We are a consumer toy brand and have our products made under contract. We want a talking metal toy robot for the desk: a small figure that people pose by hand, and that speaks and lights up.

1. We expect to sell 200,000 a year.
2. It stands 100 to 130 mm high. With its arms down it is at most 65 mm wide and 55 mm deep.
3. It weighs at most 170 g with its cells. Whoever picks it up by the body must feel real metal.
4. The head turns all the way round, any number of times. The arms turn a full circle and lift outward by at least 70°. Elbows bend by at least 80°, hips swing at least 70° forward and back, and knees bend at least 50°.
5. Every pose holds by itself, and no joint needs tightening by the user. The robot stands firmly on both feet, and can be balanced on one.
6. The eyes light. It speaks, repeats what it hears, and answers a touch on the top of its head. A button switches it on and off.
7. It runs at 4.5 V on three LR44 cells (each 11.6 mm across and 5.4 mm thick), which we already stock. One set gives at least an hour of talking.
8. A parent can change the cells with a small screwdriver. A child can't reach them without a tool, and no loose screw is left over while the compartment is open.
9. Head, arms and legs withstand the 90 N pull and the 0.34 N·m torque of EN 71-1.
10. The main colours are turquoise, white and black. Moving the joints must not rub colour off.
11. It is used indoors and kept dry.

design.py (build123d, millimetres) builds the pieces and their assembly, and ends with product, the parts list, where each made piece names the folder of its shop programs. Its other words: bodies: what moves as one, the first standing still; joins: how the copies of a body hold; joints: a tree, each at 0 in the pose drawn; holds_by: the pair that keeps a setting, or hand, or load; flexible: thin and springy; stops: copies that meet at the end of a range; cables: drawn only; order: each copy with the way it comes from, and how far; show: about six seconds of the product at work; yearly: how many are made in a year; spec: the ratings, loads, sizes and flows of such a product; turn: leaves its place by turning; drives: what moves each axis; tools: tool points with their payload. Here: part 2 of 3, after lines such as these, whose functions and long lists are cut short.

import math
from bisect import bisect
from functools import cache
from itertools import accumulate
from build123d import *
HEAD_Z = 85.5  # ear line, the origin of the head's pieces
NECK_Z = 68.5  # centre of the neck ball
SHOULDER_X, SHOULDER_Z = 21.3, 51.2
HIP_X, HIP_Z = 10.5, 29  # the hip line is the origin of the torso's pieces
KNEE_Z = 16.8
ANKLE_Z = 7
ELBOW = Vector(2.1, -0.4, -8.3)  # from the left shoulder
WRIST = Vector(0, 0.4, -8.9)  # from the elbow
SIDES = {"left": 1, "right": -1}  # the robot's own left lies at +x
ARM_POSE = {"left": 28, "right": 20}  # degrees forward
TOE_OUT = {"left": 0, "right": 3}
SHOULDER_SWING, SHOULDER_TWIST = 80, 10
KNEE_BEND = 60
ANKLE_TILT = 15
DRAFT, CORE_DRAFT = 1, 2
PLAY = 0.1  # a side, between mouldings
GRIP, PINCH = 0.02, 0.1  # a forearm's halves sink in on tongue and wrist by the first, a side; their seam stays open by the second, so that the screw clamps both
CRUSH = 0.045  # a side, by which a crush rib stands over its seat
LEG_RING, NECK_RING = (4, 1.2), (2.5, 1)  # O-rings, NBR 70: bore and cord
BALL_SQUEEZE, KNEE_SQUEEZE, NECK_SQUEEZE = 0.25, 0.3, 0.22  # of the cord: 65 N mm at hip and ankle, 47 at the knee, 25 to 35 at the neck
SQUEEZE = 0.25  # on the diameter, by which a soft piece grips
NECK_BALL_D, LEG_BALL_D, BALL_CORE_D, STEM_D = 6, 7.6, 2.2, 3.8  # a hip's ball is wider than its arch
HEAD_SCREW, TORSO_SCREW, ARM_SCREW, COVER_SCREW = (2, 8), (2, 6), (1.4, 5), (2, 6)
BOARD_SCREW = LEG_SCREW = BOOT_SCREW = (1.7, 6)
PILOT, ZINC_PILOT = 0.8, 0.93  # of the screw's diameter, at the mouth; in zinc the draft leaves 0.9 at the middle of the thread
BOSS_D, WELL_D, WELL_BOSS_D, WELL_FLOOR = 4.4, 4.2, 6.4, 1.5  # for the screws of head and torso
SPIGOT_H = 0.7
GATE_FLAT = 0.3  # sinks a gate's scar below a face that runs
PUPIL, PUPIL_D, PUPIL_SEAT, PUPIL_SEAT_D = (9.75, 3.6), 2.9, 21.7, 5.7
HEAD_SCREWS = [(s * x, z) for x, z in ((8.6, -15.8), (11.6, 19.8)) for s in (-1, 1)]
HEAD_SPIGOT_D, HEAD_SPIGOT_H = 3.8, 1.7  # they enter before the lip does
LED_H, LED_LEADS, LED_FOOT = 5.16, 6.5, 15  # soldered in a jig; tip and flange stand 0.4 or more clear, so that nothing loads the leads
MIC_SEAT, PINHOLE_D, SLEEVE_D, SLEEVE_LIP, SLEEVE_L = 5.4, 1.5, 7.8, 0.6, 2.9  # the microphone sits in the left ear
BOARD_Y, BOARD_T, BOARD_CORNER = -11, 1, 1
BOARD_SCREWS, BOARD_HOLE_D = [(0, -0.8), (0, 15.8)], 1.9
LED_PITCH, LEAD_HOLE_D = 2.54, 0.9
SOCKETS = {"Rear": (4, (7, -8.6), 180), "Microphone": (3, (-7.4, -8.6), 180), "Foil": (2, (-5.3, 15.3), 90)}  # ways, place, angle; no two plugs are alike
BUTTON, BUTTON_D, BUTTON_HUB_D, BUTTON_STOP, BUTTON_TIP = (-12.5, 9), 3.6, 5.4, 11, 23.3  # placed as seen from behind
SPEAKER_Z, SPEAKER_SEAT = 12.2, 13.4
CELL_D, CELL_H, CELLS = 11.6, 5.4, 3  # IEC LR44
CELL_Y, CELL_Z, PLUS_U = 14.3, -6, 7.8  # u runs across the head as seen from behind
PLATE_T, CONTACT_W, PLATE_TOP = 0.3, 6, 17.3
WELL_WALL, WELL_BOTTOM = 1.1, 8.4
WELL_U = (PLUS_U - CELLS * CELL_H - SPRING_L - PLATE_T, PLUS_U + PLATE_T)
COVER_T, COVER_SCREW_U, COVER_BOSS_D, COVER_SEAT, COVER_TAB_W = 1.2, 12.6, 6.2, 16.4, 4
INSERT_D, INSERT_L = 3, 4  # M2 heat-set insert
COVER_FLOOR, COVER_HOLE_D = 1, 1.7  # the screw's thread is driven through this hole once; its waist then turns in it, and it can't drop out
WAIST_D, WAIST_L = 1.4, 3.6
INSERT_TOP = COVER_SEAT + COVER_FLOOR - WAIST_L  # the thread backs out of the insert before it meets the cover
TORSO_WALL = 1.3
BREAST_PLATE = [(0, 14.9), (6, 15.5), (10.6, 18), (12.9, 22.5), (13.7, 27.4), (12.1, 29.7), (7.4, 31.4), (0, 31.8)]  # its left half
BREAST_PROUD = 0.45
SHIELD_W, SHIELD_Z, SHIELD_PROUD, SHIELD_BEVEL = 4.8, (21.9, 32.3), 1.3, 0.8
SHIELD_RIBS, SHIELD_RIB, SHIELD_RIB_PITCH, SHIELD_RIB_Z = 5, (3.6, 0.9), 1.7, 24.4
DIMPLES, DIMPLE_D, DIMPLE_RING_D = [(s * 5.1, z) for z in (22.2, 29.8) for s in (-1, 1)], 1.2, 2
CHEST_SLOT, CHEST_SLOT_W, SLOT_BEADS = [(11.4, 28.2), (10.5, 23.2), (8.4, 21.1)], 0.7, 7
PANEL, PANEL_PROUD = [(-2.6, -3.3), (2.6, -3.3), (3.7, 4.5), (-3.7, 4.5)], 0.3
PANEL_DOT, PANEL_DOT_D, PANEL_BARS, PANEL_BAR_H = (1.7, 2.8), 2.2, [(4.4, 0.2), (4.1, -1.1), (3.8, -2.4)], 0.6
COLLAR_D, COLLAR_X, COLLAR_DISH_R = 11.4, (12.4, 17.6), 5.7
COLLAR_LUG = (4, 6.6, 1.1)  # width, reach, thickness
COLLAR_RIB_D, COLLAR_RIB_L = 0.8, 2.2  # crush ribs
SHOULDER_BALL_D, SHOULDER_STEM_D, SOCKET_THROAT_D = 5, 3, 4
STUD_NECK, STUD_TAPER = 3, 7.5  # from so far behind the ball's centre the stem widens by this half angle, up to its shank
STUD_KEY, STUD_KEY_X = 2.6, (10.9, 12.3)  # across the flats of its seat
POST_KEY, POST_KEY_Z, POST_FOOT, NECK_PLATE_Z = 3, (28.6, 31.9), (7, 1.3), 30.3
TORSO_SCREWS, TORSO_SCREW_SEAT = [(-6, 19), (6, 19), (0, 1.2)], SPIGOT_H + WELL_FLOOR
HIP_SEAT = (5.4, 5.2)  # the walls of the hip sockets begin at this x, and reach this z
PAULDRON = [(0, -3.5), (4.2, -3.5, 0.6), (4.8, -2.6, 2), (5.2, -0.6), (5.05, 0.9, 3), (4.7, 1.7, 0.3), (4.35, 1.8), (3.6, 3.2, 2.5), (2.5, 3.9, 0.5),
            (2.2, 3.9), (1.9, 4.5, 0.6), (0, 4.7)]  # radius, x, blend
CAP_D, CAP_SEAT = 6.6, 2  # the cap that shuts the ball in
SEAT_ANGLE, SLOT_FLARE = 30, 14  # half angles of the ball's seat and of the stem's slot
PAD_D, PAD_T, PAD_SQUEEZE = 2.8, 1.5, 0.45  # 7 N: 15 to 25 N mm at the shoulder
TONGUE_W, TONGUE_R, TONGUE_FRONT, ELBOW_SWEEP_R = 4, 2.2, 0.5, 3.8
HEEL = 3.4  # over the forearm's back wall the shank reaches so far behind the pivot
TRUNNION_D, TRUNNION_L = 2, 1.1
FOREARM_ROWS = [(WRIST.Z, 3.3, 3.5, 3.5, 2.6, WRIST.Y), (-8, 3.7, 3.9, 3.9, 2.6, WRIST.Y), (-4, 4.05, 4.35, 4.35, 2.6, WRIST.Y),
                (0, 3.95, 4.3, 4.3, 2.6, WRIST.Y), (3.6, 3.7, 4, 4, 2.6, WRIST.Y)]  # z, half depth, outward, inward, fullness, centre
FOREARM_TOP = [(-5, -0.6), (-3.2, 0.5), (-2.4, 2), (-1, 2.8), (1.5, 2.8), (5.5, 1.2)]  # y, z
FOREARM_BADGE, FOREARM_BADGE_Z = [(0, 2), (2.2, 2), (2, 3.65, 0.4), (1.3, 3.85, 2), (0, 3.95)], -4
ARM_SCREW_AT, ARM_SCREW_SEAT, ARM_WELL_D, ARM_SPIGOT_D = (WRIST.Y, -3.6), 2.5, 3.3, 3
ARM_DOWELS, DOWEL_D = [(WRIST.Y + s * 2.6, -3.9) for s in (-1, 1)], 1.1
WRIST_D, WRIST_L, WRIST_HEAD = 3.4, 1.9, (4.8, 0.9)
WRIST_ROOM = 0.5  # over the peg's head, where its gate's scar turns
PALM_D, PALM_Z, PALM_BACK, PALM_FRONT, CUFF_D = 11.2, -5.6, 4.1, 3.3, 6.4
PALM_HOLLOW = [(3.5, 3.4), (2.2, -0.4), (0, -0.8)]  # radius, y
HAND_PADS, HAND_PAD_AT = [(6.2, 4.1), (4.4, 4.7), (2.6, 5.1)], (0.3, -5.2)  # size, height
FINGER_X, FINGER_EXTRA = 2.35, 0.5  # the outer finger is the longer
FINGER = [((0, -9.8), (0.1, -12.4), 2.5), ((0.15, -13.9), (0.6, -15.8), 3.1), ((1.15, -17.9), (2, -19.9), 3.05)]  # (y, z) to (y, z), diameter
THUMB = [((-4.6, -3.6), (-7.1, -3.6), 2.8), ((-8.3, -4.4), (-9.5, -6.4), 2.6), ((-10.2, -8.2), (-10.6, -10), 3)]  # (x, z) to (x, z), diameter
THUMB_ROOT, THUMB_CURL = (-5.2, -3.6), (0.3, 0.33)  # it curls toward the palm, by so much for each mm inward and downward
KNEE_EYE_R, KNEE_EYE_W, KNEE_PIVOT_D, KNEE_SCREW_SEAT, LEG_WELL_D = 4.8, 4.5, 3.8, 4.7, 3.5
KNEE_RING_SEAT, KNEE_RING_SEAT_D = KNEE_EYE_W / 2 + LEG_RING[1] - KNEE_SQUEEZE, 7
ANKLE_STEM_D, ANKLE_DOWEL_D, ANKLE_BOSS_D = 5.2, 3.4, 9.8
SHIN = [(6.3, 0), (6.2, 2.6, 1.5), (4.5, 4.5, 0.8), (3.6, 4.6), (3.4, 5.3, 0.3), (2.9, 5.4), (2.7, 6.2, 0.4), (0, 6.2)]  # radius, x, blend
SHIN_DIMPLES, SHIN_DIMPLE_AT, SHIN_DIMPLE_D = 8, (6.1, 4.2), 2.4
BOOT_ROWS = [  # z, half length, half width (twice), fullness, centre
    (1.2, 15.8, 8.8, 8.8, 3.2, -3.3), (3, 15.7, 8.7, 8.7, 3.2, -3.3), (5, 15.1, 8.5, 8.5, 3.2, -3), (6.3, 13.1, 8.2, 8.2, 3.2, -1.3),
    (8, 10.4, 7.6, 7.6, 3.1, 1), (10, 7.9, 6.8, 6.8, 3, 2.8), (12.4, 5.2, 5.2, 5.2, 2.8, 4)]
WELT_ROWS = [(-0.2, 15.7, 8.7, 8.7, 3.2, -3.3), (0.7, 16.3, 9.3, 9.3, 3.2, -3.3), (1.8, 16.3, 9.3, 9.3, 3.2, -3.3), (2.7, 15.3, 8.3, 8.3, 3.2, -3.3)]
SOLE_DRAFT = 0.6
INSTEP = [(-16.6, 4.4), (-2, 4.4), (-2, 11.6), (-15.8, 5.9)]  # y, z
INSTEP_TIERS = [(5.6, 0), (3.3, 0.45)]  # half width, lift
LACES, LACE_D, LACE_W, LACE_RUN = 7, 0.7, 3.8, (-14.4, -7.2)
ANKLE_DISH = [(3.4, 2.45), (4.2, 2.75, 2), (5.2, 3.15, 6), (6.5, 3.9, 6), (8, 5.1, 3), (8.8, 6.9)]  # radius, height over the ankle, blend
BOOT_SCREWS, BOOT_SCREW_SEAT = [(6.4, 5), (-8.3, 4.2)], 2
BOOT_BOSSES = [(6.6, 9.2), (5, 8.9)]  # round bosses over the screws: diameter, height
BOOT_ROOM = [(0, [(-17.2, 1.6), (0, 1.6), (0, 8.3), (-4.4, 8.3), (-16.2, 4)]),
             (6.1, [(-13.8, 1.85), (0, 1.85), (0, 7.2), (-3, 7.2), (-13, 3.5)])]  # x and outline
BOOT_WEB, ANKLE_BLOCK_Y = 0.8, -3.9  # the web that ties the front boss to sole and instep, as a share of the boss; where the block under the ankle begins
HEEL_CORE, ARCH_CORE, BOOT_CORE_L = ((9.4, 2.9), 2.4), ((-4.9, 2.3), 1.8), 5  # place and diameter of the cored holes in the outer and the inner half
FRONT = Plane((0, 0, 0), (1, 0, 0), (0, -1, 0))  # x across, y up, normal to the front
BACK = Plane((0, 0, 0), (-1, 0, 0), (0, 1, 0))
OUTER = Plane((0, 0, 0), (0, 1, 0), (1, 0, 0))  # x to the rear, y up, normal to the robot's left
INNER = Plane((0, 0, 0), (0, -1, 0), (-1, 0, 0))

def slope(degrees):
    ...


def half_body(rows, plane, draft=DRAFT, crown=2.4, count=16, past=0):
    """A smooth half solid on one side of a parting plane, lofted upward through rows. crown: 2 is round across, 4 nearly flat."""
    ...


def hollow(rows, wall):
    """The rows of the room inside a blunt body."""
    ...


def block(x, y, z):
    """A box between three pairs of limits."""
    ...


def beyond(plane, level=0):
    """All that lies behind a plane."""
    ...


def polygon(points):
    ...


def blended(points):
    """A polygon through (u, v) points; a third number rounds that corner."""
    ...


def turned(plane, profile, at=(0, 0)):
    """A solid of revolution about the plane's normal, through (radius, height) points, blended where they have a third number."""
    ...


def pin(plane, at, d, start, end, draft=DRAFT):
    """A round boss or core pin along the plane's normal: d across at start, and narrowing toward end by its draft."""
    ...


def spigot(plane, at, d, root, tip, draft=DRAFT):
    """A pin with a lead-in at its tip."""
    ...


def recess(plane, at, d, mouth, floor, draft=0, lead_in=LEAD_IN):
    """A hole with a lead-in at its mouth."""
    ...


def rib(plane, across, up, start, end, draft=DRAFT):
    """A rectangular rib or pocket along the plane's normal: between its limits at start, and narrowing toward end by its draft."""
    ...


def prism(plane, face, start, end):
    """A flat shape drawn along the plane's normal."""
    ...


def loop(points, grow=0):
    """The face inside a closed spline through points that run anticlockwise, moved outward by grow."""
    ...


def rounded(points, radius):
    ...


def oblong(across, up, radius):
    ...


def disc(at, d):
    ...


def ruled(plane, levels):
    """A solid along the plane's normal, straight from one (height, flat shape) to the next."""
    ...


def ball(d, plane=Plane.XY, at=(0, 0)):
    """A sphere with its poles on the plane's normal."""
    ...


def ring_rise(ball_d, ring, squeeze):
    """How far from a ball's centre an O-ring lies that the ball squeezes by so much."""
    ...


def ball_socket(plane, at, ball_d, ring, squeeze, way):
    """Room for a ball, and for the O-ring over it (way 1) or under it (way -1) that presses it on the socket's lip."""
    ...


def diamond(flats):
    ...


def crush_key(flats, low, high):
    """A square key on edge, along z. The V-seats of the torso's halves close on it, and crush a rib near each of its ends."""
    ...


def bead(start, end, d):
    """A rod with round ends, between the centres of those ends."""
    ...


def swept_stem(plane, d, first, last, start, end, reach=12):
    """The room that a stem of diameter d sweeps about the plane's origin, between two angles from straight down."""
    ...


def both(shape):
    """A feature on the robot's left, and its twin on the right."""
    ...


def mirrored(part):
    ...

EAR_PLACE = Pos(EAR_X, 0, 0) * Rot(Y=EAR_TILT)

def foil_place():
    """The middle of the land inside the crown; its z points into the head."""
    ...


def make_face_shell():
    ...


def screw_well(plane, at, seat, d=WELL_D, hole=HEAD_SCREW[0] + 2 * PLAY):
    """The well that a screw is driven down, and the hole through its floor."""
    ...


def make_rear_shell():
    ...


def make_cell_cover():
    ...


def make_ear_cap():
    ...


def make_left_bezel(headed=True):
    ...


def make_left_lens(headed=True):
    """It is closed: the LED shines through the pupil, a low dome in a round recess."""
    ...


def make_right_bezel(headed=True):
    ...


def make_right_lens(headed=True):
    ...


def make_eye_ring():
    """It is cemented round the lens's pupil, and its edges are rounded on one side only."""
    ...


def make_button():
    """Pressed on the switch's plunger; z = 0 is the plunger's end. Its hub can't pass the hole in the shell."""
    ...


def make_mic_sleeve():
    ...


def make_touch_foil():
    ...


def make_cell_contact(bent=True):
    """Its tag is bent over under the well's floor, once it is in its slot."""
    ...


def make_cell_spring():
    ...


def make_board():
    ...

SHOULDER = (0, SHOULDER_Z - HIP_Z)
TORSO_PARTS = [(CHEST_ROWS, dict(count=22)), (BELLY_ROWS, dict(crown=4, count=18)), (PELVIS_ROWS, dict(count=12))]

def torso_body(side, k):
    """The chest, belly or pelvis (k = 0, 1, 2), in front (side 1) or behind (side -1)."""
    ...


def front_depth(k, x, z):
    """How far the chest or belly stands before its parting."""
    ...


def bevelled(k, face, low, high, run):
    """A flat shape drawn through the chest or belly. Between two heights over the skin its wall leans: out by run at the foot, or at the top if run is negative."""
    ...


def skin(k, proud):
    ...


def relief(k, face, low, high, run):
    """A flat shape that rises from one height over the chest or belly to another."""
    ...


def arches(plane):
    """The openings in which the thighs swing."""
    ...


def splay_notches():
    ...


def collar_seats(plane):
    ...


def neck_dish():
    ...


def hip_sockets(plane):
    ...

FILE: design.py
def torso_half(side, ornament=()):
    """What the two castings share: the shell, the seats for neck, collars and studs, and the hip sockets."""
    plane = FRONT if side > 0 else BACK
    width, reach, thickness = COLLAR_LUG
    with BuildPart() as room:
        add([half_body(hollow(rows, TORSO_WALL), plane, draft=CORE_DRAFT, past=1, **style) for rows, style in TORSO_PARTS])
        add(both(rib(plane, (STUD_KEY_X[0] + 0.1, 19), (SHOULDER[1] - reach - 1.2, 35), -3, 13, -CORE_DRAFT)), mode=Mode.SUBTRACT)  # shoulder blocks
        add([rib(plane, (-w, w), (z, 35), -3, 13, -CORE_DRAFT) for w, z in ((12, NECK_PLATE_Z), (POST_FOOT[0] / 2, POST_KEY_Z[0] + 0.1))], mode=Mode.SUBTRACT)  # neck plate
        add(both(rib(plane, (HIP_SEAT[0], 19), (-9, HIP_SEAT[1]), -3, 13, -CORE_DRAFT)), mode=Mode.SUBTRACT)  # hip blocks
        add([pin(plane, at, BOSS_D if side > 0 else WELL_BOSS_D, -3, 13, -DRAFT) for at in TORSO_SCREWS], mode=Mode.SUBTRACT)
    with BuildPart() as half:
        add([torso_body(side, k) for k in range(3)])
        for layer in ornament:
            add(layer)
        add(room.part, mode=Mode.SUBTRACT)
        add(hip_sockets(plane), mode=Mode.SUBTRACT)
        add(arches(plane) + splay_notches(), mode=Mode.SUBTRACT)
        add(collar_seats(plane) + [neck_dish()], mode=Mode.SUBTRACT)
        lugs = block((COLLAR_X[0] - 0.05, COLLAR_X[0] + thickness + 0.05), (-width / 2 - PLAY, width / 2 + PLAY),
                     (SHOULDER[1] - reach - PLAY, SHOULDER[1] + reach + PLAY))
        add(both(lugs) + both(prism(OUTER, Pos(*SHOULDER) * diamond(STUD_KEY), 10, 13)), mode=Mode.SUBTRACT)
        add(prism(Plane.XY, diamond(POST_KEY), POST_KEY_Z[0] - 1, 34), mode=Mode.SUBTRACT)
    return half.part


def chest_slot():
    """A bent slot beside the breast plate's edge."""
    line = Wire.make_polygon(CHEST_SLOT, close=False)
    return Face(line.fillet_2d(2.5, [line.vertices().sort_by(Axis.Y)[1]]).offset_2d(CHEST_SLOT_W / 2))


@cache
def make_torso_front():
    (rib_w, rib_h), (low, high), r = SHIELD_RIB, SHIELD_Z, SHIELD_W / 2
    shield = blended([(-r, low, r - 0.1), (r, low, r - 0.1), (r, high, 0.8), (-r, high, 0.8)])
    ribs = [oblong((-rib_w / 2, rib_w / 2), (z - rib_h / 2, z + rib_h / 2), 0.35) for z in (SHIELD_RIB_Z + k * SHIELD_RIB_PITCH for k in range(SHIELD_RIBS))]
    dots = [disc((s * PANEL_DOT[0], PANEL_DOT[1]), PANEL_DOT_D) for s in (-1, 1)]
    bars = [oblong((-w / 2, w / 2), (z - PANEL_BAR_H / 2, z + PANEL_BAR_H / 2), 0.25) for w, z in PANEL_BARS]
    plate = bevelled(0, loop(BREAST_PLATE + [(-x, z) for x, z in BREAST_PLATE[-2:0:-1]]), 0, BREAST_PROUD, 0.7)
    slots = both(bevelled(0, chest_slot(), 0, BREAST_PROUD, -0.4))
    first, last = (Vector(*at) for at in CHEST_SLOT[:2])
    spots = [first + (last - first) * (k / SLOT_BEADS) for k in range(SLOT_BEADS)]
    beads = [pin(FRONT, (p.X, p.Y), CHEST_SLOT_W - 0.1, (depth := front_depth(0, p.X, p.Y)) - 0.5, depth + 0.4, 8) for p in spots]
    ornament = [
        [(plate & skin(0, BREAST_PROUD)) - slots, relief(1, rounded(PANEL, 0.9), 0, PANEL_PROUD, 0.45)],
        [relief(0, shield, BREAST_PROUD, SHIELD_PROUD, SHIELD_BEVEL), *(relief(0, disc(at, DIMPLE_RING_D), BREAST_PROUD, BREAST_PROUD + 0.3, 0.5) for at in DIMPLES),
         *(relief(1, face, PANEL_PROUD, PANEL_PROUD + 0.3, 0.3) for face in dots + bars)],
        [*(relief(0, face, SHIELD_PROUD, SHIELD_PROUD + 0.35, 0.35) for face in ribs), *(twin for one in beads for twin in both(one))]]
    with BuildPart() as front:
        add(torso_half(1, ornament))
        add([pin(FRONT, at, DIMPLE_D, 3, 16, 0) - skin(0, -0.15) for at in DIMPLES], mode=Mode.SUBTRACT)
        add([spigot(FRONT, at, BOSS_D - 2 * PLAY, 0.5, PLAY - SPIGOT_H) for at in TORSO_SCREWS])
        add([pin(FRONT, at, ZINC_PILOT * TORSO_SCREW[0], -SPIGOT_H, TORSO_SCREW[1] - TORSO_SCREW_SEAT + 0.9) for at in TORSO_SCREWS], mode=Mode.SUBTRACT)
    return front.part


@cache
def make_torso_back():
    with BuildPart() as back:
        add(torso_half(-1))
        add([screw_well(BACK, at, TORSO_SCREW_SEAT, hole=TORSO_SCREW[0] + 2 * PLAY) for at in TORSO_SCREWS], mode=Mode.SUBTRACT)
        add([recess(BACK, at, BOSS_D, 0, SPIGOT_H) for at in TORSO_SCREWS], mode=Mode.SUBTRACT)
    return back.part


def cored_ball(d, plane, core_d):
    """A ball that is cored from both halves of its mould."""
    return ball(d, plane) - [pin(plane, (0, 0), core_d, s * 0.5, s * d, -CORE_DRAFT) for s in (-1, 1)]


def make_neck_post():
    low, high = (z + HIP_Z - NECK_Z for z in POST_KEY_Z)
    d, t = POST_FOOT
    with BuildPart() as post:
        add(cored_ball(NECK_BALL_D, FRONT, BALL_CORE_D))
        add(pin(Plane.XY, (0, 0), STEM_D, -2, high + 0.3, 0))
        add(crush_key(POST_KEY, low + 0.1, high))
        add(turned(Plane.XY, [(0, low - 0.03), (d / 2, low - 0.18), (d / 2, low - t), (0, low - t - 0.1)]))
    return post.part


def make_shoulder_collar():
    """z = 0 is the centre of the shoulder's ball; z points outward."""
    back, front = (x - SHOULDER_X for x in COLLAR_X)
    r, bore = COLLAR_D / 2, STEM_D / 2 - 0.03  # it is pressed on the stud, and so carries it
    width, reach, thickness = COLLAR_LUG
    with BuildPart() as collar:
        add(turned(Plane.XY, [(bore, back), (bore + 1.1, back), (bore + 1.2, back + 2.2), (r - 1.25, back + 3.2), (r - 1.15, back), (r, back),
                              (r - 0.07, front, 0.5), (bore, front)]))
        add(ball(2 * COLLAR_DISH_R), mode=Mode.SUBTRACT)
        add([block((s * (r - 0.9), s * reach), (-width / 2, width / 2), (back, back + thickness)) for s in (-1, 1)])  # lugs
        with PolarLocations(r + PLAY + CRUSH - COLLAR_RIB_D / 2, 4, start_angle=45):
            add(spigot(Plane.XY, (0, 0), COLLAR_RIB_D, back, back + COLLAR_RIB_L, 0))
    return collar.part


def make_shoulder_stud():
    """z = 0 is the centre of its ball; z points outward. The torso's halves close on its key, before its head."""
    inner, outer = (x - SHOULDER_X for x in STUD_KEY_X)
    r, stem = STEM_D / 2, SHOULDER_STEM_D / 2
    shank = -STUD_NECK - (r - stem) / slope(STUD_TAPER)
    with BuildPart() as stud:
        add(cored_ball(SHOULDER_BALL_D, FRONT, 1.4))
        add(turned(Plane.XY, [(0, -1.5), (stem, -1.5), (stem, -STUD_NECK), (r, shank), (r, inner - 1), (r - 0.3, inner - 1.3), (0, inner - 1.3)]))
        add(block((-3, 3), (-3, 3), (inner - 0.08, outer)), mode=Mode.SUBTRACT)
        add(crush_key(STUD_KEY, inner - 0.08, outer - 0.08))
    return stud.part


# ================================================================ arm
PAD_SEAT = SHOULDER_BALL_D / 2 + PAD_T - PAD_SQUEEZE


def on_seat(r):
    """Where the cone that the shoulder's ball rests in has that radius."""
    angle = math.radians(SEAT_ANGLE)
    return r, (r * math.cos(angle) - SHOULDER_BALL_D / 2) / math.sin(angle)


def shoulder_socket():
    bore, (throat, x) = SHOULDER_BALL_D / 2 + PLAY, on_seat(SOCKET_THROAT_D / 2)
    return turned(OUTER, [(0, CAP_SEAT + 0.5), (bore + 0.05, CAP_SEAT + 0.5), on_seat(bore), (throat, x), (throat, x - 0.2), (bore + 0.2, -4), (0, -4)])


@cache
def make_left_upper_arm():
    """The stud is dropped through it from the outside. Its ball can't pass the throat or the slot in which the arm swings out."""
    pivot = (ELBOW.Y, ELBOW.Z)
    y, z = pivot
    inner, outer = ELBOW.X - TONGUE_W / 2, ELBOW.X + TONGUE_W / 2
    (y0, z0), (y1, z1) = FOREARM_TOP[-2:]
    heel = [(y + u, z + z0 + (z1 - z0) * (u - y0) / (y1 - y0)) for u in (TONGUE_R, HEEL)]  # with the arm straight it rests on the forearm's back wall
    shank = [(y - TONGUE_FRONT, z), (y + TONGUE_R, z), *heel, (y + HEEL, -1), (-1.8, -1), (-1.8, z + ELBOW_SWEEP_R + 0.9), (y - TONGUE_FRONT, z + ELBOW_SWEEP_R)]
    r = CAP_D / 2 + 0.03
    with BuildPart() as arm:
        add(turned(OUTER, PAULDRON))
        add(pin(OUTER, pivot, 2 * ELBOW_SWEEP_R, -6, 6, 0), mode=Mode.SUBTRACT)
        with BuildSketch(OUTER.offset(inner)):
            Polygon(*shank, align=None)
            with Locations(pivot):
                Circle(TONGUE_R)
        extrude(amount=TONGUE_W, taper=0.6)
        add([spigot(OUTER, pivot, TRUNNION_D, ELBOW.X, tip, 0) for tip in (inner - TRUNNION_L, outer + TRUNNION_L)])
        add(turned(OUTER, [(0, CAP_SEAT), (r, CAP_SEAT), (r, 3.3), (r + 2, 5), (0, 5)]), mode=Mode.SUBTRACT)  # for the cap
        add([shoulder_socket(), shoulder_slot()], mode=Mode.SUBTRACT)
        add(beyond(FRONT, GATE_FLAT - max(PAULDRON)[0]), mode=Mode.SUBTRACT)
    return arm.part


def make_shoulder_cap():
    """The crown of the shoulder, cemented into the upper arm. z = 0 is the centre of the ball."""
    grip, mouth = (PAD_D - SQUEEZE / 2) / 2, PAD_D / 2 + 0.2
    with BuildPart() as cap:
        add(turned(Plane.XY, PAULDRON))
        add(spigot(Plane.XY, (0, 0), CAP_D, 6, CAP_SEAT, 0), mode=Mode.INTERSECT)
        add(turned(Plane.XY, [(0, 1), (mouth + 0.9, 1), (mouth, PAD_SEAT - 1.3), (grip, PAD_SEAT - 0.6), (grip, PAD_SEAT), (0, PAD_SEAT)]), mode=Mode.SUBTRACT)  # the pad's pocket
    return cap.part


def make_shoulder_pad():
    """It presses the ball into its seat, and so gives the shoulder its friction."""
    with BuildPart() as pad:
        Cylinder(PAD_D / 2, PAD_T, align=(Align.CENTER, Align.CENTER, Align.MAX))
    return pad.part


def shoulder_slot():
    """The stem's way as the arm swings out. It widens toward the body, so that the arm can twist as well, and outward with the stem's taper."""
    width, reach, halfway = SHOULDER_STEM_D + 0.04, 7, math.cos(math.radians(45))
    halves = [(0, width / 2), (STUD_NECK * halfway, width / 2), (reach, width / 2 + (reach / halfway - STUD_NECK) * slope(STUD_TAPER))]
    sides = [(z, [(x, half + PLAY - x * slope(SLOT_FLARE)) for x in (-reach, 3)]) for z, half in halves]
    flare = ruled(Plane.XY, [(z, polygon(side + [(x, -y) for x, y in side[::-1]])) for z, side in sides])
    narrow = (width - 2 * STUD_NECK * slope(STUD_TAPER)) * math.cos(math.radians(STUD_TAPER))
    neck, taper = (swept_stem(FRONT, d, -90 - SHOULDER_SWING - angle, -90, -4, 4) for d, angle in ((width, 0), (narrow, STUD_TAPER)))
    return (neck + taper) & flare


def make_right_upper_arm():
    return mirrored(make_left_upper_arm())


def wrist_bore():
    d, t = WRIST_HEAD
    r, head = WRIST_D / 2 - GRIP, d / 2 + PLAY
    return turned(Plane(WRIST), [(0, -1), (r, -1), (r, WRIST_L - 0.05), (head, WRIST_L - 0.05), (head, WRIST_L + t + WRIST_ROOM), (0, WRIST_L + t + WRIST_ROOM)])


def elbow_notch():
    """Room for the tongue. Its floor and its back wall are the elbow's stops."""
    cheek = TONGUE_W / 2 - GRIP
    return pin(OUTER, (0, 0), 2 * (TONGUE_R + PLAY), -cheek, cheek, 0) + block((-cheek, cheek), (-6, TONGUE_R + 0.02), (-TONGUE_FRONT - 0.02, 6))


def spigot_recess():
    return pin(OUTER, ARM_SCREW_AT, ARM_SPIGOT_D + 2 * PLAY, 1, -SPIGOT_H - PINCH - PLAY, 0)


def forearm_half(plane):
    way = plane.z_dir.X
    top = [(way * h, polygon([(y, z - e) for y, z in FOREARM_TOP] + [(6, 8), (-6, 8)])) for h, e in ((-1, 0), (5, 0.15))]
    with BuildPart() as half:
        add(half_body(FOREARM_ROWS, plane, crown=2.6, count=9))
        add(turned(FRONT, FOREARM_BADGE, (0, FOREARM_BADGE_Z)))
        add(beyond(plane, PINCH / 2), mode=Mode.SUBTRACT)
        add(ruled(OUTER, top), mode=Mode.SUBTRACT)
        add([elbow_notch(), wrist_bore()], mode=Mode.SUBTRACT)
        add(pin(plane, (0, 0), TRUNNION_D + 2 * PLAY, 0, TONGUE_W / 2 + TRUNNION_L + PLAY, 0), mode=Mode.SUBTRACT)
    return half.part


@cache
def make_left_forearm_outer():
    with BuildPart() as half:
        add(forearm_half(OUTER))
        add(spigot(OUTER, ARM_SCREW_AT, ARM_SPIGOT_D, 0.5, PLAY - SPIGOT_H) - elbow_notch())  # it gives the screw two diameters of thread
        add(pin(OUTER, ARM_SCREW_AT, PILOT * ARM_SCREW[0], -SPIGOT_H, ARM_SCREW[1] - ARM_SCREW_SEAT + 0.7, 0.5), mode=Mode.SUBTRACT)
        add([pin(OUTER, at, DOWEL_D + 2 * PLAY, 0, 1.3, 0) for at in ARM_DOWELS], mode=Mode.SUBTRACT)
    return half.part


@cache
def make_left_forearm_inner():
    y, z = ARM_SCREW_AT
    with BuildPart() as half:
        add(forearm_half(INNER))
        add(screw_well(INNER, (-y, z), ARM_SCREW_SEAT, ARM_WELL_D, ARM_SCREW[0] + 2 * PLAY), mode=Mode.SUBTRACT)
        add(spigot_recess(), mode=Mode.SUBTRACT)
        add([spigot(OUTER, at, DOWEL_D, -0.5, 1.1) for at in ARM_DOWELS])
    return half.part


def make_right_forearm_outer():
    return mirrored(make_left_forearm_outer())


def make_right_forearm_inner():
    return mirrored(make_left_forearm_inner())


def thumb_point(x, z):
    return x, THUMB_CURL[0] * (THUMB_ROOT[0] - x) + THUMB_CURL[1] * (THUMB_ROOT[1] - z), z


@cache
def make_left_hand():
    """The wrist is its origin. The back of the hand looks toward -y, the thumb toward -x."""
    r, (head_d, head_t) = PALM_D / 2, WRIST_HEAD
    x, z = HAND_PAD_AT
    with BuildPart() as hand:
        with BuildSketch(Plane.XY.offset(PALM_Z)):
            with BuildLine():
                Spline((0, -PALM_BACK), (0.72 * r, -0.72 * PALM_BACK), (r, 0), (0.72 * r, 0.72 * PALM_FRONT), (0, PALM_FRONT), tangents=((1, 0), (-1, 0)))
                Line((0, PALM_FRONT), (0, -PALM_BACK))
            make_face()
        revolve(axis=Axis((0, 0, PALM_Z), (0, 1, 0)))
        add(turned(Plane.XY, [(0, -3.5), (CUFF_D / 2 - 0.2, -3.5), (CUFF_D / 2, -0.1, 0.5), (WRIST_D / 2, -0.05), (WRIST_D / 2, WRIST_L),
                              (head_d / 2, WRIST_L), (head_d / 2, WRIST_L + head_t), (0, WRIST_L + head_t)]))
        for size, height in HAND_PADS:
            add(ruled(FRONT, [(h, oblong((x - s, x + s), (z - s, z + s), 0.6 * s)) for h, s in ((height - 2.4, size / 2 + 0.7), (height, size / 2))]))
        for side in (-1, 1):
            extra = FINGER_EXTRA * (side > 0)
            for k, ((y0, z0), (y1, z1), d) in enumerate(FINGER):
                add(bead((side * FINGER_X, y0, z0 - extra * bool(k)), (side * FINGER_X, y1, z1 - extra), d))
        for start, end, d in THUMB:
            add(bead(thumb_point(*start), thumb_point(*end), d))
        add(turned(BACK, [*PALM_HOLLOW, (0, PALM_HOLLOW[0][1])], (0, PALM_Z)), mode=Mode.SUBTRACT)
    return hand.part


def make_right_hand():
    return mirrored(make_left_hand())


# ================================================================ leg
@cache
def make_thigh():
    """The hip is its origin."""
    knee, w = KNEE_Z - HIP_Z, KNEE_EYE_W / 2
    bore = KNEE_PIVOT_D / 2 + PLAY
    with BuildPart() as thigh:
        add(cored_ball(LEG_BALL_D, OUTER, BALL_CORE_D + 0.6))
        add(pin(Plane.XY, (0, 0), STEM_D, -2, knee + 4, 0))
        add(turned(OUTER, [(bore, -w), (KNEE_EYE_R - 0.1, -w), (KNEE_EYE_R, 0), (KNEE_EYE_R - 0.1, w), (bore, w)], (0, knee)))
        add(beyond(Plane.XY, knee - KNEE_EYE_R + GATE_FLAT), mode=Mode.SUBTRACT)
    return thigh.part


def knee_slot(plane):
    """Room for the thigh, whose eye is pressed on the outer cheek. The ends of the slot are the knee's stops."""
    cheek = KNEE_EYE_W / 2 + (PLAY if plane == INNER else 0)
    return pin(OUTER, (0, 0), 2 * (KNEE_EYE_R + PLAY), -cheek, cheek, 0) + swept_stem(OUTER, STEM_D + 0.04, 180 - KNEE_BEND, 180 + KNEE_BEND, -cheek, cheek)


def knee_ring_seat():
    return pin(INNER, (0, 0), KNEE_RING_SEAT_D, 1, KNEE_RING_SEAT, 0)

def shin_half(plane):
    """The knee is its origin. It carries half of the ankle's ball."""
    ankle = ANKLE_Z - KNEE_Z
    with BuildPart() as half:
        add(turned(plane, [(0, -1), (SHIN[0][0], -1), *SHIN]))
        add([ball(LEG_BALL_D, plane, (0, ankle)), pin(Plane.XY, (0, 0), ANKLE_STEM_D, -4, ankle + 1, 0)])
        add([beyond(plane), beyond(Plane.XY, ankle - LEG_BALL_D / 2 + GATE_FLAT)], mode=Mode.SUBTRACT)
        add(knee_slot(plane), mode=Mode.SUBTRACT)
        r, x = SHIN_DIMPLE_AT
        add([plane * Rot(Z=360 * (k + 0.5) / SHIN_DIMPLES) * Pos(r, 0, x) * ball(SHIN_DIMPLE_D, FRONT) for k in range(SHIN_DIMPLES)], mode=Mode.SUBTRACT)
    return half.part


@cache
def make_shin_outer():
    cheek = KNEE_EYE_W / 2
    with BuildPart() as half:
        add(shin_half(OUTER))
        add(spigot(OUTER, (0, 0), KNEE_PIVOT_D, cheek + 0.5, -KNEE_RING_SEAT, 0.6))  # the pivot, on which the screw seats the other half
        add(pin(OUTER, (0, 0), PILOT * LEG_SCREW[0], -KNEE_RING_SEAT, LEG_SCREW[1] - KNEE_SCREW_SEAT + 0.7, 0.5), mode=Mode.SUBTRACT)
        add(recess(OUTER, (0, ANKLE_Z - KNEE_Z), ANKLE_DOWEL_D + 2 * PLAY, 0, 1.6), mode=Mode.SUBTRACT)
    return half.part


@cache
def make_shin_inner():
    with BuildPart() as half:
        add(shin_half(INNER))
        add([screw_well(INNER, (0, 0), KNEE_SCREW_SEAT, LEG_WELL_D, LEG_SCREW[0] + 2 * PLAY), knee_ring_seat()], mode=Mode.SUBTRACT)
        add(spigot(OUTER, (0, ANKLE_Z - KNEE_Z), ANKLE_DOWEL_D, -0.5, 1.3))  # dowel
        add(pin(INNER, (0, ANKLE_Z - KNEE_Z), BALL_CORE_D, 1, 5, -CORE_DRAFT), mode=Mode.SUBTRACT)
    return half.part


def ankle_dish():
    """Room for the shin to turn and tilt. The socket's rim is the ankle's stop."""
    r = ANKLE_STEM_D / 2 / math.cos(math.radians(ANKLE_TILT)) + 0.02
    lip = ANKLE_DISH[0][1]
    return turned(Plane.XY.offset(ANKLE_Z), [(0, 0), (r, 0), (r + lip * slope(ANKLE_TILT), lip), *ANKLE_DISH[1:], (0, ANKLE_DISH[-1][1])])


@cache
def boot_half(boss_d, room_end):
    """The half of a boot that lies toward +x, hollow from the toe to y = room_end. The floor under the ankle is its origin."""
    (y0, z0), (y1, z1) = INSTEP[-1], INSTEP[-2]
    lift = INSTEP_TIERS[-1][1]
    front, web, top = BOOT_SCREWS[1], BOOT_WEB * boss_d / 2, BOOT_ROWS[-1][0]
    with BuildPart() as room:
        add(ruled(OUTER, [(x - 0.5 * (x == 0), rounded(outline, 0.6)) for x, outline in BOOT_ROOM]))
        add([pin(OUTER, front, boss_d, -1, 9, -1.5), rib(OUTER, (front[0] - web, front[0] + web), (0, top), -1, 9, -1.5)], mode=Mode.SUBTRACT)
        add([pin(OUTER, (0, ANKLE_Z), ANKLE_BOSS_D, -1, 9, -1.5), rib(OUTER, (room_end, BOOT_SCREWS[0][0]), (0, top), -1, 9, -1.5)], mode=Mode.SUBTRACT)
    with BuildPart() as half:
        add(half_body(BOOT_ROWS, OUTER, crown=3.2))
        add(half_body(WELT_ROWS, OUTER, crown=3.2, count=7))
        for w, up in INSTEP_TIERS:
            add(ruled(OUTER, [(x, Pos(drop, up - drop) * rounded(INSTEP, 0.8)) for x, drop in ((-1, 0), (w - 0.6, 0.12), (w + 0.4, 1))]))
        laces = [LACE_RUN[0] + (LACE_RUN[1] - LACE_RUN[0]) * k / (LACES - 1) for k in range(LACES)]
        add([pin(OUTER, (y, z0 + (z1 - z0) * (y - y0) / (y1 - y0) + lift - 0.18), LACE_D, -1, LACE_W / 2) for y in laces])
        for at, (d, height) in zip(BOOT_SCREWS, BOOT_BOSSES):
            add(turned(OUTER, [(0, 5), (d / 2 + 0.3, 5), (d / 2, height, 0.6), (0, height)], at))
        add(beyond(OUTER), mode=Mode.SUBTRACT)
        add(Rot(Y=-SOLE_DRAFT) * beyond(Plane.XY), mode=Mode.SUBTRACT)
        add(room.part, mode=Mode.SUBTRACT)
        add([ankle_dish(), ball_socket(OUTER, (0, ANKLE_Z), LEG_BALL_D, LEG_RING, BALL_SQUEEZE, -1)], mode=Mode.SUBTRACT)
        add(pin(OUTER, (0, ANKLE_Z - 0.8), 3.6, 0, 6.2, CORE_DRAFT), mode=Mode.SUBTRACT)
    return half.part


@cache
def make_left_boot_outer():
    with BuildPart() as half:
        add(boot_half(4.2, ANKLE_BLOCK_Y))
        add(pin(OUTER, *HEEL_CORE, 0, BOOT_CORE_L, CORE_DRAFT), mode=Mode.SUBTRACT)
        add([spigot(OUTER, at, LEG_WELL_D, 0.5, PLAY - SPIGOT_H) for at in BOOT_SCREWS])
        add([pin(OUTER, at, ZINC_PILOT * BOOT_SCREW[0], -SPIGOT_H, BOOT_SCREW[1] - BOOT_SCREW_SEAT + 0.6) for at in BOOT_SCREWS], mode=Mode.SUBTRACT)
        for at, (d, h) in zip(BOOT_SCREWS, BOOT_BOSSES):
            add(turned(OUTER, [(0, h - 0.3), (d / 2 - 1.4, h - 0.3), (d / 2 - 1.1, h + 0.1), (0, h + 0.1)], at), mode=Mode.SUBTRACT)
    return half.part


@cache
def make_right_boot_inner():
    with BuildPart() as half:
        add(boot_half(5.6, BOOT_SCREWS[1][0]))
        add(pin(OUTER, *ARCH_CORE, 0, BOOT_CORE_L, CORE_DRAFT), mode=Mode.SUBTRACT)
        add([screw_well(OUTER, at, BOOT_SCREW_SEAT, LEG_WELL_D, BOOT_SCREW[0] + 2 * PLAY) for at in BOOT_SCREWS], mode=Mode.SUBTRACT)
        add([recess(OUTER, at, LEG_WELL_D + 2 * PLAY, 0, SPIGOT_H) for at in BOOT_SCREWS], mode=Mode.SUBTRACT)
    return half.part


def make_right_boot_outer():
    return mirrored(make_left_boot_outer())


def make_left_boot_inner():
    return mirrored(make_right_boot_inner())


# ================================================================ bought parts
SPEAKER_D = 20  # outside diameter
SPEAKER_H = 4  # depth over all
SPEAKER_RIM = 1.6  # width of the gasket on the rim
SPEAKER_RIM_H = 0.5  # gasket thickness
SPEAKER_TRAY = 2  # basket depth, rim to floor
SPEAKER_FLOOR = 14.6  # diameter of the basket's floor
SPEAKER_CUP = 10  # magnet cup diameter
SPEAKER_VENT = 1.6  # vents in the floor


def make_speaker_basket():
    a, b, g = SPEAKER_D / 2 - SPEAKER_RIM - 0.8, SPEAKER_FLOOR / 2, -SPEAKER_RIM_H
    with BuildPart() as basket:
        with BuildSketch(Plane.XZ):  # 0.5 mm sheet, pressed to a tray with a flat rim
            with BuildLine():
                Polyline((0, -SPEAKER_TRAY), (b, -SPEAKER_TRAY), (a, g), (SPEAKER_D / 2, g), (SPEAKER_D / 2, g - 0.5),
                         (a + 0.5, g - 0.5), (b + 0.4, -SPEAKER_TRAY - 0.5), (0, -SPEAKER_TRAY - 0.5), close=True)
            make_face()
        revolve(axis=Axis.Z)
        with PolarLocations((SPEAKER_CUP + SPEAKER_FLOOR) / 4, 6):
            Cylinder(SPEAKER_VENT / 2, 100, mode=Mode.SUBTRACT)
        with Locations((0, 0, -SPEAKER_H)):
            Cylinder(SPEAKER_CUP / 2, SPEAKER_H - SPEAKER_TRAY, align=(Align.CENTER, Align.CENTER, Align.MIN))  # the magnet in its cup
        fillet(basket.edges().group_by(Axis.Z)[0], 0.5)
    return basket.part


def make_speaker_cone():
    a, g, c = SPEAKER_D / 2 - SPEAKER_RIM, -SPEAKER_RIM_H, SPEAKER_CUP * 0.36
    roll, low = 0.07 * SPEAKER_D, -SPEAKER_TRAY + 0.6
    with BuildPart() as cone:
        with BuildSketch(Plane.XZ):  # rim, roll, cone and dome: one curve drawn twice, 0.25 mm apart
            with BuildLine():
                for up in (0, 0.25):
                    Line((a - 0.02, g + up), (a - 0.8, g + up))
                    ThreePointArc((a - 0.8, g + up), (a - 0.8 - roll / 2, g + up + 0.1 * roll), (a - 0.8 - roll, g + up))
                    Line((a - 0.8 - roll, g + up), (c, low + up))
                    ThreePointArc((c, low + up), (c / 2, low + up + 0.19 * c), (0, low + up + 0.25 * c))
                Line((a - 0.02, g), (a - 0.02, g + 0.25))
                Line((0, low + 0.25 * c), (0, low + 0.25 * c + 0.25))
            make_face()
        revolve(axis=Axis.Z)
    return cone.part


def make_speaker_gasket():
    with BuildPart() as gasket:
        Cylinder(SPEAKER_D / 2, SPEAKER_RIM_H, align=(Align.CENTER, Align.CENTER, Align.MAX))
        Cylinder(SPEAKER_D / 2 - SPEAKER_RIM, SPEAKER_RIM_H, align=(Align.CENTER, Align.CENTER, Align.MAX), mode=Mode.SUBTRACT)
    return gasket.part


def make_speaker_terminals():
    wide = (SPEAKER_FLOOR - SPEAKER_CUP) / 2 - 0.6
    with BuildPart() as terminals:
        with Locations((0, -(SPEAKER_FLOOR + SPEAKER_CUP) / 4, -SPEAKER_TRAY - 0.5)):
            Box(SPEAKER_CUP * 0.38, wide, 0.6, align=(Align.CENTER, Align.CENTER, Align.MAX))
        with Locations((-SPEAKER_CUP * 0.1, -(SPEAKER_FLOOR + SPEAKER_CUP) / 4, -SPEAKER_TRAY - 1.1), (SPEAKER_CUP * 0.1, -(SPEAKER_FLOOR + SPEAKER_CUP) / 4, -SPEAKER_TRAY - 1.1)):
            Cylinder(min(wide, SPEAKER_CUP * 0.2) * 0.4, 0.2, align=(Align.CENTER, Align.CENTER, Align.MAX))  # solder
    return terminals.part


ELECTRET_MIC_D = 6  # diameter of the can
ELECTRET_MIC_H = 2.2  # height of the can, without terminals and cloth (0.2)
ELECTRET_MIC_FELT = 4.4  # diameter of the dust cloth
ELECTRET_MIC_PORT = 0.8  # sound hole under the cloth
ELECTRET_MIC_PITCH = 2.2  # between the terminals
ELECTRET_MIC_PAD = 1.3  # solder pad
ELECTRET_MIC_PAD_T = 0.2  # how far the solder stands out behind
ELECTRET_MIC_PIN_D = 0.4  # pin diameter (a capsule without pins: within the solder)
ELECTRET_MIC_PIN_L = 0.2  # how far the pins stand out behind (without pins: the solder's height)


def make_electret_mic_can():
    with BuildPart() as can:
        Cylinder(ELECTRET_MIC_D / 2, ELECTRET_MIC_H, align=(Align.CENTER, Align.CENTER, Align.MIN))
        fillet(can.edges().group_by(Axis.Z)[-1], 0.25)
        fillet(can.edges().group_by(Axis.Z)[0], 0.15)  # the edge is rolled over the board
        Cylinder(ELECTRET_MIC_D / 2 - 0.6, 0.2, align=(Align.CENTER, Align.CENTER, Align.MIN), mode=Mode.SUBTRACT)
        with Locations((0, 0, 0.2)):
            Cylinder(ELECTRET_MIC_D / 2 - 0.2, ELECTRET_MIC_H - 0.4, align=(Align.CENTER, Align.CENTER, Align.MIN), mode=Mode.SUBTRACT)
        with Locations((0, 0, ELECTRET_MIC_H)):
            Cylinder(ELECTRET_MIC_PORT / 2, 1, mode=Mode.SUBTRACT)
    return can.part


def make_electret_mic_cloth():
    with BuildPart() as cloth:
        with Locations((0, 0, ELECTRET_MIC_H)):
            Cylinder(ELECTRET_MIC_FELT / 2, 0.2, align=(Align.CENTER, Align.CENTER, Align.MIN))
    return cloth.part


def make_electret_mic_board():
    with BuildPart() as board:
        with Locations((0, 0, 0.2)):
            Cylinder(ELECTRET_MIC_D / 2 - 0.2, 0.4, align=(Align.CENTER, Align.CENTER, Align.MIN))
    return board.part


def make_electret_mic_terminals():
    with BuildPart() as terminals:
        with Locations((-ELECTRET_MIC_PITCH / 2, 0, 0.2), (ELECTRET_MIC_PITCH / 2, 0, 0.2)):
            Cylinder(ELECTRET_MIC_PAD / 2, ELECTRET_MIC_PAD_T + 0.2, align=(Align.CENTER, Align.CENTER, Align.MAX))
            Cylinder(ELECTRET_MIC_PIN_D / 2, ELECTRET_MIC_PIN_L + 0.2, align=(Align.CENTER, Align.CENTER, Align.MAX))
        with Locations((ELECTRET_MIC_PITCH / 2, 0, 0.2)):  # the track that joins ground to the can
            Box(ELECTRET_MIC_D / 2 - 0.6 - ELECTRET_MIC_PITCH / 2, ELECTRET_MIC_PAD / 2, 0.05, align=(Align.MIN, Align.CENTER, Align.MAX))
    return terminals.part


TACT_SWITCH_W = 6  # body, both ways
TACT_SWITCH_H = 13  # height of the button's top over the board
TACT_SWITCH_HB = 3.5  # height of the body over the board
TACT_SWITCH_BUTTON = 3.5  # button diameter
TACT_SWITCH_RIM = 13  # height of the button's round part; below H if a square head for a cap stands on it
TACT_SWITCH_SQ = 0.0  # side of the square head, 0 if none
TACT_SWITCH_PX = 6.5  # terminals apart along x, middle of hole or pad
TACT_SWITCH_PY = 4.5  # terminals apart along y
TACT_SWITCH_LEG = 0.7  # terminal width
TACT_SWITCH_PIN = 3.5  # terminal length below the board's top, 0 for surface mount
TACT_SWITCH_SPAN = 7  # width over the terminals


def make_tact_switch_body():
    side, pin = TACT_SWITCH_W / 2, TACT_SWITCH_PX / 2
    leg = [(side - 0.3, 1), (side - 0.3, 1.3), (side + 0.7, 1.3), (side + 0.7, 0.3), (TACT_SWITCH_SPAN / 2, 0.3), (TACT_SWITCH_SPAN / 2, 0), (side + 0.4, 0), (side + 0.4, 1)]
    if TACT_SWITCH_PIN:  # kinked, so that it holds in the board until it is soldered
        leg = [(side - 0.3, 1), (side - 0.3, 1.3), (pin + 0.15, 1.3), (pin + 0.15, 0), (TACT_SWITCH_SPAN / 2, -1), (pin + 0.15, -2), (pin + 0.1, -TACT_SWITCH_PIN),
               (pin - 0.1, -TACT_SWITCH_PIN), (pin - 0.15, -2), (TACT_SWITCH_SPAN / 2 - 0.3, -1), (pin - 0.15, 0), (pin - 0.15, 1)]
    with BuildPart() as body:
        with Locations((0, 0, (TACT_SWITCH_HB - 0.4) / 2)):
            Box(TACT_SWITCH_W, TACT_SWITCH_W, TACT_SWITCH_HB - 0.4)
        with Locations((0, 0, TACT_SWITCH_HB - 0.2)):
            Box(TACT_SWITCH_W - 0.3, TACT_SWITCH_W - 0.3, 0.4)  # the steel cover
        with Locations(*[(s * 0.38 * TACT_SWITCH_W, t * 0.38 * TACT_SWITCH_W, TACT_SWITCH_HB + 0.1) for s in (-1, 1) for t in (-1, 1)]):
            Cylinder(0.07 * TACT_SWITCH_W, 0.2)  # the pegs that rivet it on
        with Locations((0, 0, TACT_SWITCH_HB)):
            Cylinder(TACT_SWITCH_BUTTON / 2 + 0.1, 2.6, mode=Mode.SUBTRACT)
        for y in (-TACT_SWITCH_PY / 2, TACT_SWITCH_PY / 2):
            with BuildSketch(Plane.XZ.offset(y)):
                with BuildLine():
                    Polyline(*leg, close=True)
                make_face()
                mirror(about=Plane.YZ)
            extrude(amount=TACT_SWITCH_LEG / 2, both=True)
    return body.part


def make_tact_switch_button():
    with BuildPart() as button:
        with Locations((0, 0, TACT_SWITCH_HB - 0.8)):
            Cylinder(TACT_SWITCH_BUTTON / 2, TACT_SWITCH_RIM - TACT_SWITCH_HB + 0.8, align=(Align.CENTER, Align.CENTER, Align.MIN))
        chamfer(button.faces().sort_by(Axis.Z)[-1].edges(), 0.15)
        if TACT_SWITCH_SQ:
            with Locations((0, 0, (TACT_SWITCH_RIM + TACT_SWITCH_H) / 2)):
                Box(TACT_SWITCH_SQ, TACT_SWITCH_SQ, TACT_SWITCH_H - TACT_SWITCH_RIM)  # a cap presses onto it
    return button.part


PLUNGER_Y = BOARD_Y + BOARD_T + TACT_SWITCH_H


def make_screw(size, tapping=True):
    """A pan head screw with a cross recess; its head bears on z = 0."""
    d, length = size
    head, high, point = (0.95 * d, 0.83 * d, 0.8 * d) if tapping else (d, 0.8 * d, 0.12 * d)
    tip = 0.1 * d if tapping else d / 2 - point
    with BuildPart() as screw:
        add(turned(Plane.XY, [(0, -length), (tip, -length), (d / 2, point - length), (d / 2, 0), (head, 0), (head, 0.48 * d), (0.65 * d, high), (0, high)]))
        with PolarLocations(0, 2, angular_range=180):
            add(prism(FRONT, polygon([(-0.55 * d, high + 0.1), (-0.15 * d, 0.25 * d), (0.15 * d, 0.25 * d), (0.55 * d, high + 0.1)]), -0.12 * d, 0.12 * d), mode=Mode.SUBTRACT)
    return screw.part


def make_cover_screw():
    """A captive screw: it is waisted under its head."""
    with BuildPart() as screw:
        add(make_screw(COVER_SCREW, tapping=False))
        with BuildSketch():
            Circle(COVER_SCREW[0])
            Circle(WAIST_D / 2, mode=Mode.SUBTRACT)
        extrude(amount=-WAIST_L, mode=Mode.SUBTRACT)
    return screw.part


def make_o_ring(size):
    bore, cord = size
    with BuildPart() as ring:
        Torus((bore + cord) / 2, cord / 2)
    return ring.part


SH_PITCH, SH_DEPTH, SH_HEIGHT, SH_MIDDLE = 1, 2.9, 4.25, 0.45  # JST SH, top entry; its body's middle lies so far from the footprint's origin
SH_FLOOR, SH_MATED = 1.3, 6.3  # heights of the socket's floor, and of the plug's top


def plug_nose(ways, play=0):
    """The part of a plug that enters its socket. Two ribs near one face key it."""
    w = (ways + 0.8) * SH_PITCH / 2 + play
    return [block((-w, w), (SH_MIDDLE - 0.9 - play, SH_MIDDLE + 0.9 + play), (SH_FLOOR, SH_HEIGHT + 0.1)),
            block((-w - 0.25, w + 0.25), (SH_MIDDLE + 0.4 - play, SH_MIDDLE + 0.9 + play), (SH_FLOOR, SH_HEIGHT + 0.1))]


def make_socket(ways):
    with BuildPart() as socket:
        with Locations((0, SH_MIDDLE, SH_HEIGHT / 2)):
            Box((ways + 2) * SH_PITCH, SH_DEPTH, SH_HEIGHT)
        add(plug_nose(ways, -0.02), mode=Mode.SUBTRACT)  # it holds its plug by friction
    return socket.part


def make_plug(ways):
    with BuildPart() as plug:
        with Locations((0, SH_MIDDLE, (SH_HEIGHT + SH_MATED) / 2)):
            Box((ways + 1) * SH_PITCH, SH_DEPTH - 0.1, SH_MATED - SH_HEIGHT)
        add(plug_nose(ways))
    return plug.part


def make_insert():
    with BuildPart() as insert:
        Cylinder(INSERT_D / 2, INSERT_L, align=(Align.CENTER, Align.CENTER, Align.MAX))
        Hole(COVER_SCREW[0] / 2)
    return insert.part


def make_cell():
    """LR44: the plus can stands on z = 0, the minus cap is on top."""
    r = CELL_D / 2
    with BuildPart() as cell:
        add(turned(Plane.XY, [(0, 0), (r - 0.3, 0), (r, 0.3), (r, CELL_H - 0.9), (r - 0.5, CELL_H - 0.4), (4.5, CELL_H - 0.4), (4.3, CELL_H), (0, CELL_H)]))
    return cell.part


def make_led():
    with BuildPart() as led:
        Cylinder(1.9, 1, align=(Align.CENTER, Align.CENTER, Align.MIN))
        Cylinder(1.5, LED_H, align=(Align.CENTER, Align.CENTER, Align.MIN))
        fillet(led.edges().group_by(Axis.Z)[-1], 1.35)
        with GridLocations(LED_PITCH, 1, 2, 1):
            Box(0.5, 0.5, LED_LEADS, align=(Align.CENTER, Align.CENTER, Align.MAX))
    return led.part


# ================================================================ places
HEAD, TORSO = Pos(0, 0, HEAD_Z), Pos(0, 0, HIP_Z)
FROM_FRONT, FROM_BEHIND = HEAD * FRONT.location, HEAD * BACK.location
SHOULDERS = {k: Pos(s * SHOULDER_X, 0, SHOULDER_Z) for k, s in SIDES.items()}
ARMS = {k: SHOULDERS[k] * Rot(X=-ARM_POSE[k]) for k in SIDES}
ELBOWS = {k: ARMS[k] * Pos(s * ELBOW.X, ELBOW.Y, ELBOW.Z) for k, s in SIDES.items()}
WRISTS = {k: ELBOWS[k] * Pos(WRIST) for k in SIDES}
LEGS = {k: Pos(s * HIP_X, 0, 0) * Rot(Z=s * TOE_OUT[k]) for k, s in SIDES.items()}
KNEES = {k: LEGS[k] * Pos(0, 0, KNEE_Z) * Rot(Z=90 - 90 * s) for k, s in SIDES.items()}
BOARD_PLACE = FROM_BEHIND * Pos(0, 0, BOARD_Y)
SWITCH_PLACE = BOARD_PLACE * Pos(*BUTTON, BOARD_T) * Rot(Z=90)
SOCKET_PLACES = {name: BOARD_PLACE * Pos(*at, BOARD_T) * Rot(Z=angle) for name, (_, at, angle) in SOCKETS.items()}
SPEAKER_PLACE = FROM_BEHIND * Pos(0, SPEAKER_Z, SPEAKER_SEAT) * Rot(Z=180)
LEFT_EAR = HEAD * EAR_PLACE * Rot(Y=90)
MIC_PLACE = LEFT_EAR * Pos(0, 0, MIC_SEAT - SLEEVE_LIP - ELECTRET_MIC_H)
PLUS_PLACE = HEAD * Plane((-WELL_U[1], WELL_BOTTOM, CELL_Z), (0, 0, -1), (1, 0, 0)).location
MINUS_PLACE = HEAD * Plane((-WELL_U[0], WELL_BOTTOM, CELL_Z), (0, 0, 1), (-1, 0, 0)).location


def from_inner_side(side, at, seat):
    """A screw that is driven outward from a limb's inner side."""
    return Pos(-SIDES[side] * seat, *at) * Rot(Y=-90 * SIDES[side])


if __name__ == "__main__":
    ear, ring, led, cell = make_ear_cap(), make_eye_ring(), make_led(), make_cell()
    collar, stud, cap = make_shoulder_collar(), make_shoulder_stud(), make_shoulder_cap()
    leg_ring, leg_rise = make_o_ring(LEG_RING), ring_rise(LEG_BALL_D, LEG_RING, BALL_SQUEEZE)
    thigh, shin_outer, shin_inner = make_thigh(), make_shin_outer(), make_shin_inner()
    contact, pad = make_cell_contact(), make_shoulder_pad()
    head_screw, torso_screw, board_screw = map(make_screw, (HEAD_SCREW, TORSO_SCREW, BOARD_SCREW))
    arm_screw, knee_screw, boot_screw = map(make_screw, (ARM_SCREW, LEG_SCREW, BOOT_SCREW))
    assembly = Compound(children=[
        TORSO * make_torso_front(),  # Torso front-1
        TORSO * make_torso_back(),  # Torso back-1
        *[TORSO * BACK.location * Pos(*at, TORSO_SCREW_SEAT) * torso_screw for at in TORSO_SCREWS],  # Torso screw
        *[TORSO * Pos(s * HIP_X, 0, leg_rise) * leg_ring for s in SIDES.values()],  # Hip O-ring
        *[SHOULDERS[k] * Rot(Y=90 * s) * collar for k, s in SIDES.items()],  # Shoulder collar
        *[SHOULDERS[k] * Rot(Y=90 * s) * stud for k, s in SIDES.items()],  # Shoulder stud
        Pos(0, 0, NECK_Z) * make_neck_post(),  # Neck post-1
        HEAD * make_face_shell(),  # Face shell-1
        HEAD * make_rear_shell(),  # Rear shell-1
        *[FROM_BEHIND * Pos(*at, HEAD_SPIGOT_H + WELL_FLOOR) * head_screw for at in HEAD_SCREWS],  # Head screw
        Pos(0, 0, NECK_Z + ring_rise(NECK_BALL_D, NECK_RING, NECK_SQUEEZE)) * make_o_ring(NECK_RING),  # Neck O-ring-1
        *[Rot(Z=turn) * LEFT_EAR * ear for turn in (0, 180)],  # Ear cap
        HEAD * make_left_bezel(),  # Left bezel-1
        HEAD * make_right_bezel(),  # Right bezel-1
        HEAD * make_left_lens(),  # Left lens-1
        HEAD * make_right_lens(),  # Right lens-1
        *[FROM_FRONT * Pos(s * PUPIL[0], PUPIL[1], PUPIL_SEAT) * ring for s in SIDES.values()],  # Eye ring
        *[FROM_FRONT * Pos(s * PUPIL[0], PUPIL[1], LED_FOOT) * led for s in SIDES.values()],  # Eye LED
        HEAD * foil_place() * make_touch_foil(),  # Touch foil-1
        LEFT_EAR * Pos(0, 0, MIC_SEAT) * Rot(X=180) * make_mic_sleeve(),  # Microphone sleeve-1
        MIC_PLACE * make_electret_mic_can(),  # Microphone can-1
        MIC_PLACE * make_electret_mic_cloth(),  # Microphone cloth-1
        MIC_PLACE * make_electret_mic_board(),  # Microphone back-1
        MIC_PLACE * make_electret_mic_terminals(),  # Microphone terminals-1
        BOARD_PLACE * make_board(),  # Sound board-1
        *[BOARD_PLACE * Pos(*at, BOARD_T) * board_screw for at in BOARD_SCREWS],  # Board screw
        SOCKET_PLACES["Rear"] * make_socket(SOCKETS["Rear"][0]),  # Rear socket-1
        SOCKET_PLACES["Rear"] * make_plug(SOCKETS["Rear"][0]),  # Rear plug-1
        SOCKET_PLACES["Microphone"] * make_socket(SOCKETS["Microphone"][0]),  # Microphone socket-1
        SOCKET_PLACES["Microphone"] * make_plug(SOCKETS["Microphone"][0]),  # Microphone plug-1
        SOCKET_PLACES["Foil"] * make_socket(SOCKETS["Foil"][0]),  # Foil socket-1
        SOCKET_PLACES["Foil"] * make_plug(SOCKETS["Foil"][0]),  # Foil plug-1
        SWITCH_PLACE * make_tact_switch_body(),  # Tactile switch-1
        SWITCH_PLACE * make_tact_switch_button(),  # Switch plunger-1
        FROM_BEHIND * Pos(*BUTTON, PLUNGER_Y) * make_button(),  # Button-1
        SPEAKER_PLACE * make_speaker_basket(),  # Speaker basket-1
        SPEAKER_PLACE * make_speaker_cone(),  # Speaker cone-1
        SPEAKER_PLACE * make_speaker_gasket(),  # Speaker gasket-1
        SPEAKER_PLACE * make_speaker_terminals(),  # Speaker terminals-1
        *[place * contact for place in (PLUS_PLACE, MINUS_PLACE)],  # Cell contact
        MINUS_PLACE * Pos(0, CELL_Y - WELL_BOTTOM, PLATE_T) * make_cell_spring(),  # Cell spring-1
        *[HEAD * Pos(k * CELL_H - PLUS_U, CELL_Y, CELL_Z) * Rot(Y=90) * cell for k in range(CELLS)],  # Button cell
        HEAD * make_cell_cover(),  # Cell cover-1
        FROM_BEHIND * Pos(COVER_SCREW_U, CELL_Z, COVER_SEAT + COVER_FLOOR) * make_cover_screw(),  # Cover screw-1
        FROM_BEHIND * Pos(COVER_SCREW_U, CELL_Z, INSERT_TOP) * make_insert(),  # Cover insert-1
        ARMS["left"] * make_left_upper_arm(),  # Left upper arm-1
        ARMS["right"] * make_right_upper_arm(),  # Right upper arm-1
        *[ARMS[k] * Rot(Y=90 * s) * cap for k, s in SIDES.items()],  # Shoulder cap
        *[ARMS[k] * Rot(Y=90 * s) * Pos(0, 0, PAD_SEAT) * pad for k, s in SIDES.items()],  # Shoulder pad
        ELBOWS["left"] * make_left_forearm_outer(),  # Left forearm outer-1
        ELBOWS["left"] * make_left_forearm_inner(),  # Left forearm inner-1
        ELBOWS["right"] * make_right_forearm_outer(),  # Right forearm outer-1
        ELBOWS["right"] * make_right_forearm_inner(),  # Right forearm inner-1
        *[ELBOWS[k] * from_inner_side(k, ARM_SCREW_AT, ARM_SCREW_SEAT) * arm_screw for k in SIDES],  # Forearm screw
        WRISTS["left"] * make_left_hand(),  # Left hand-1
        WRISTS["right"] * make_right_hand(),  # Right hand-1
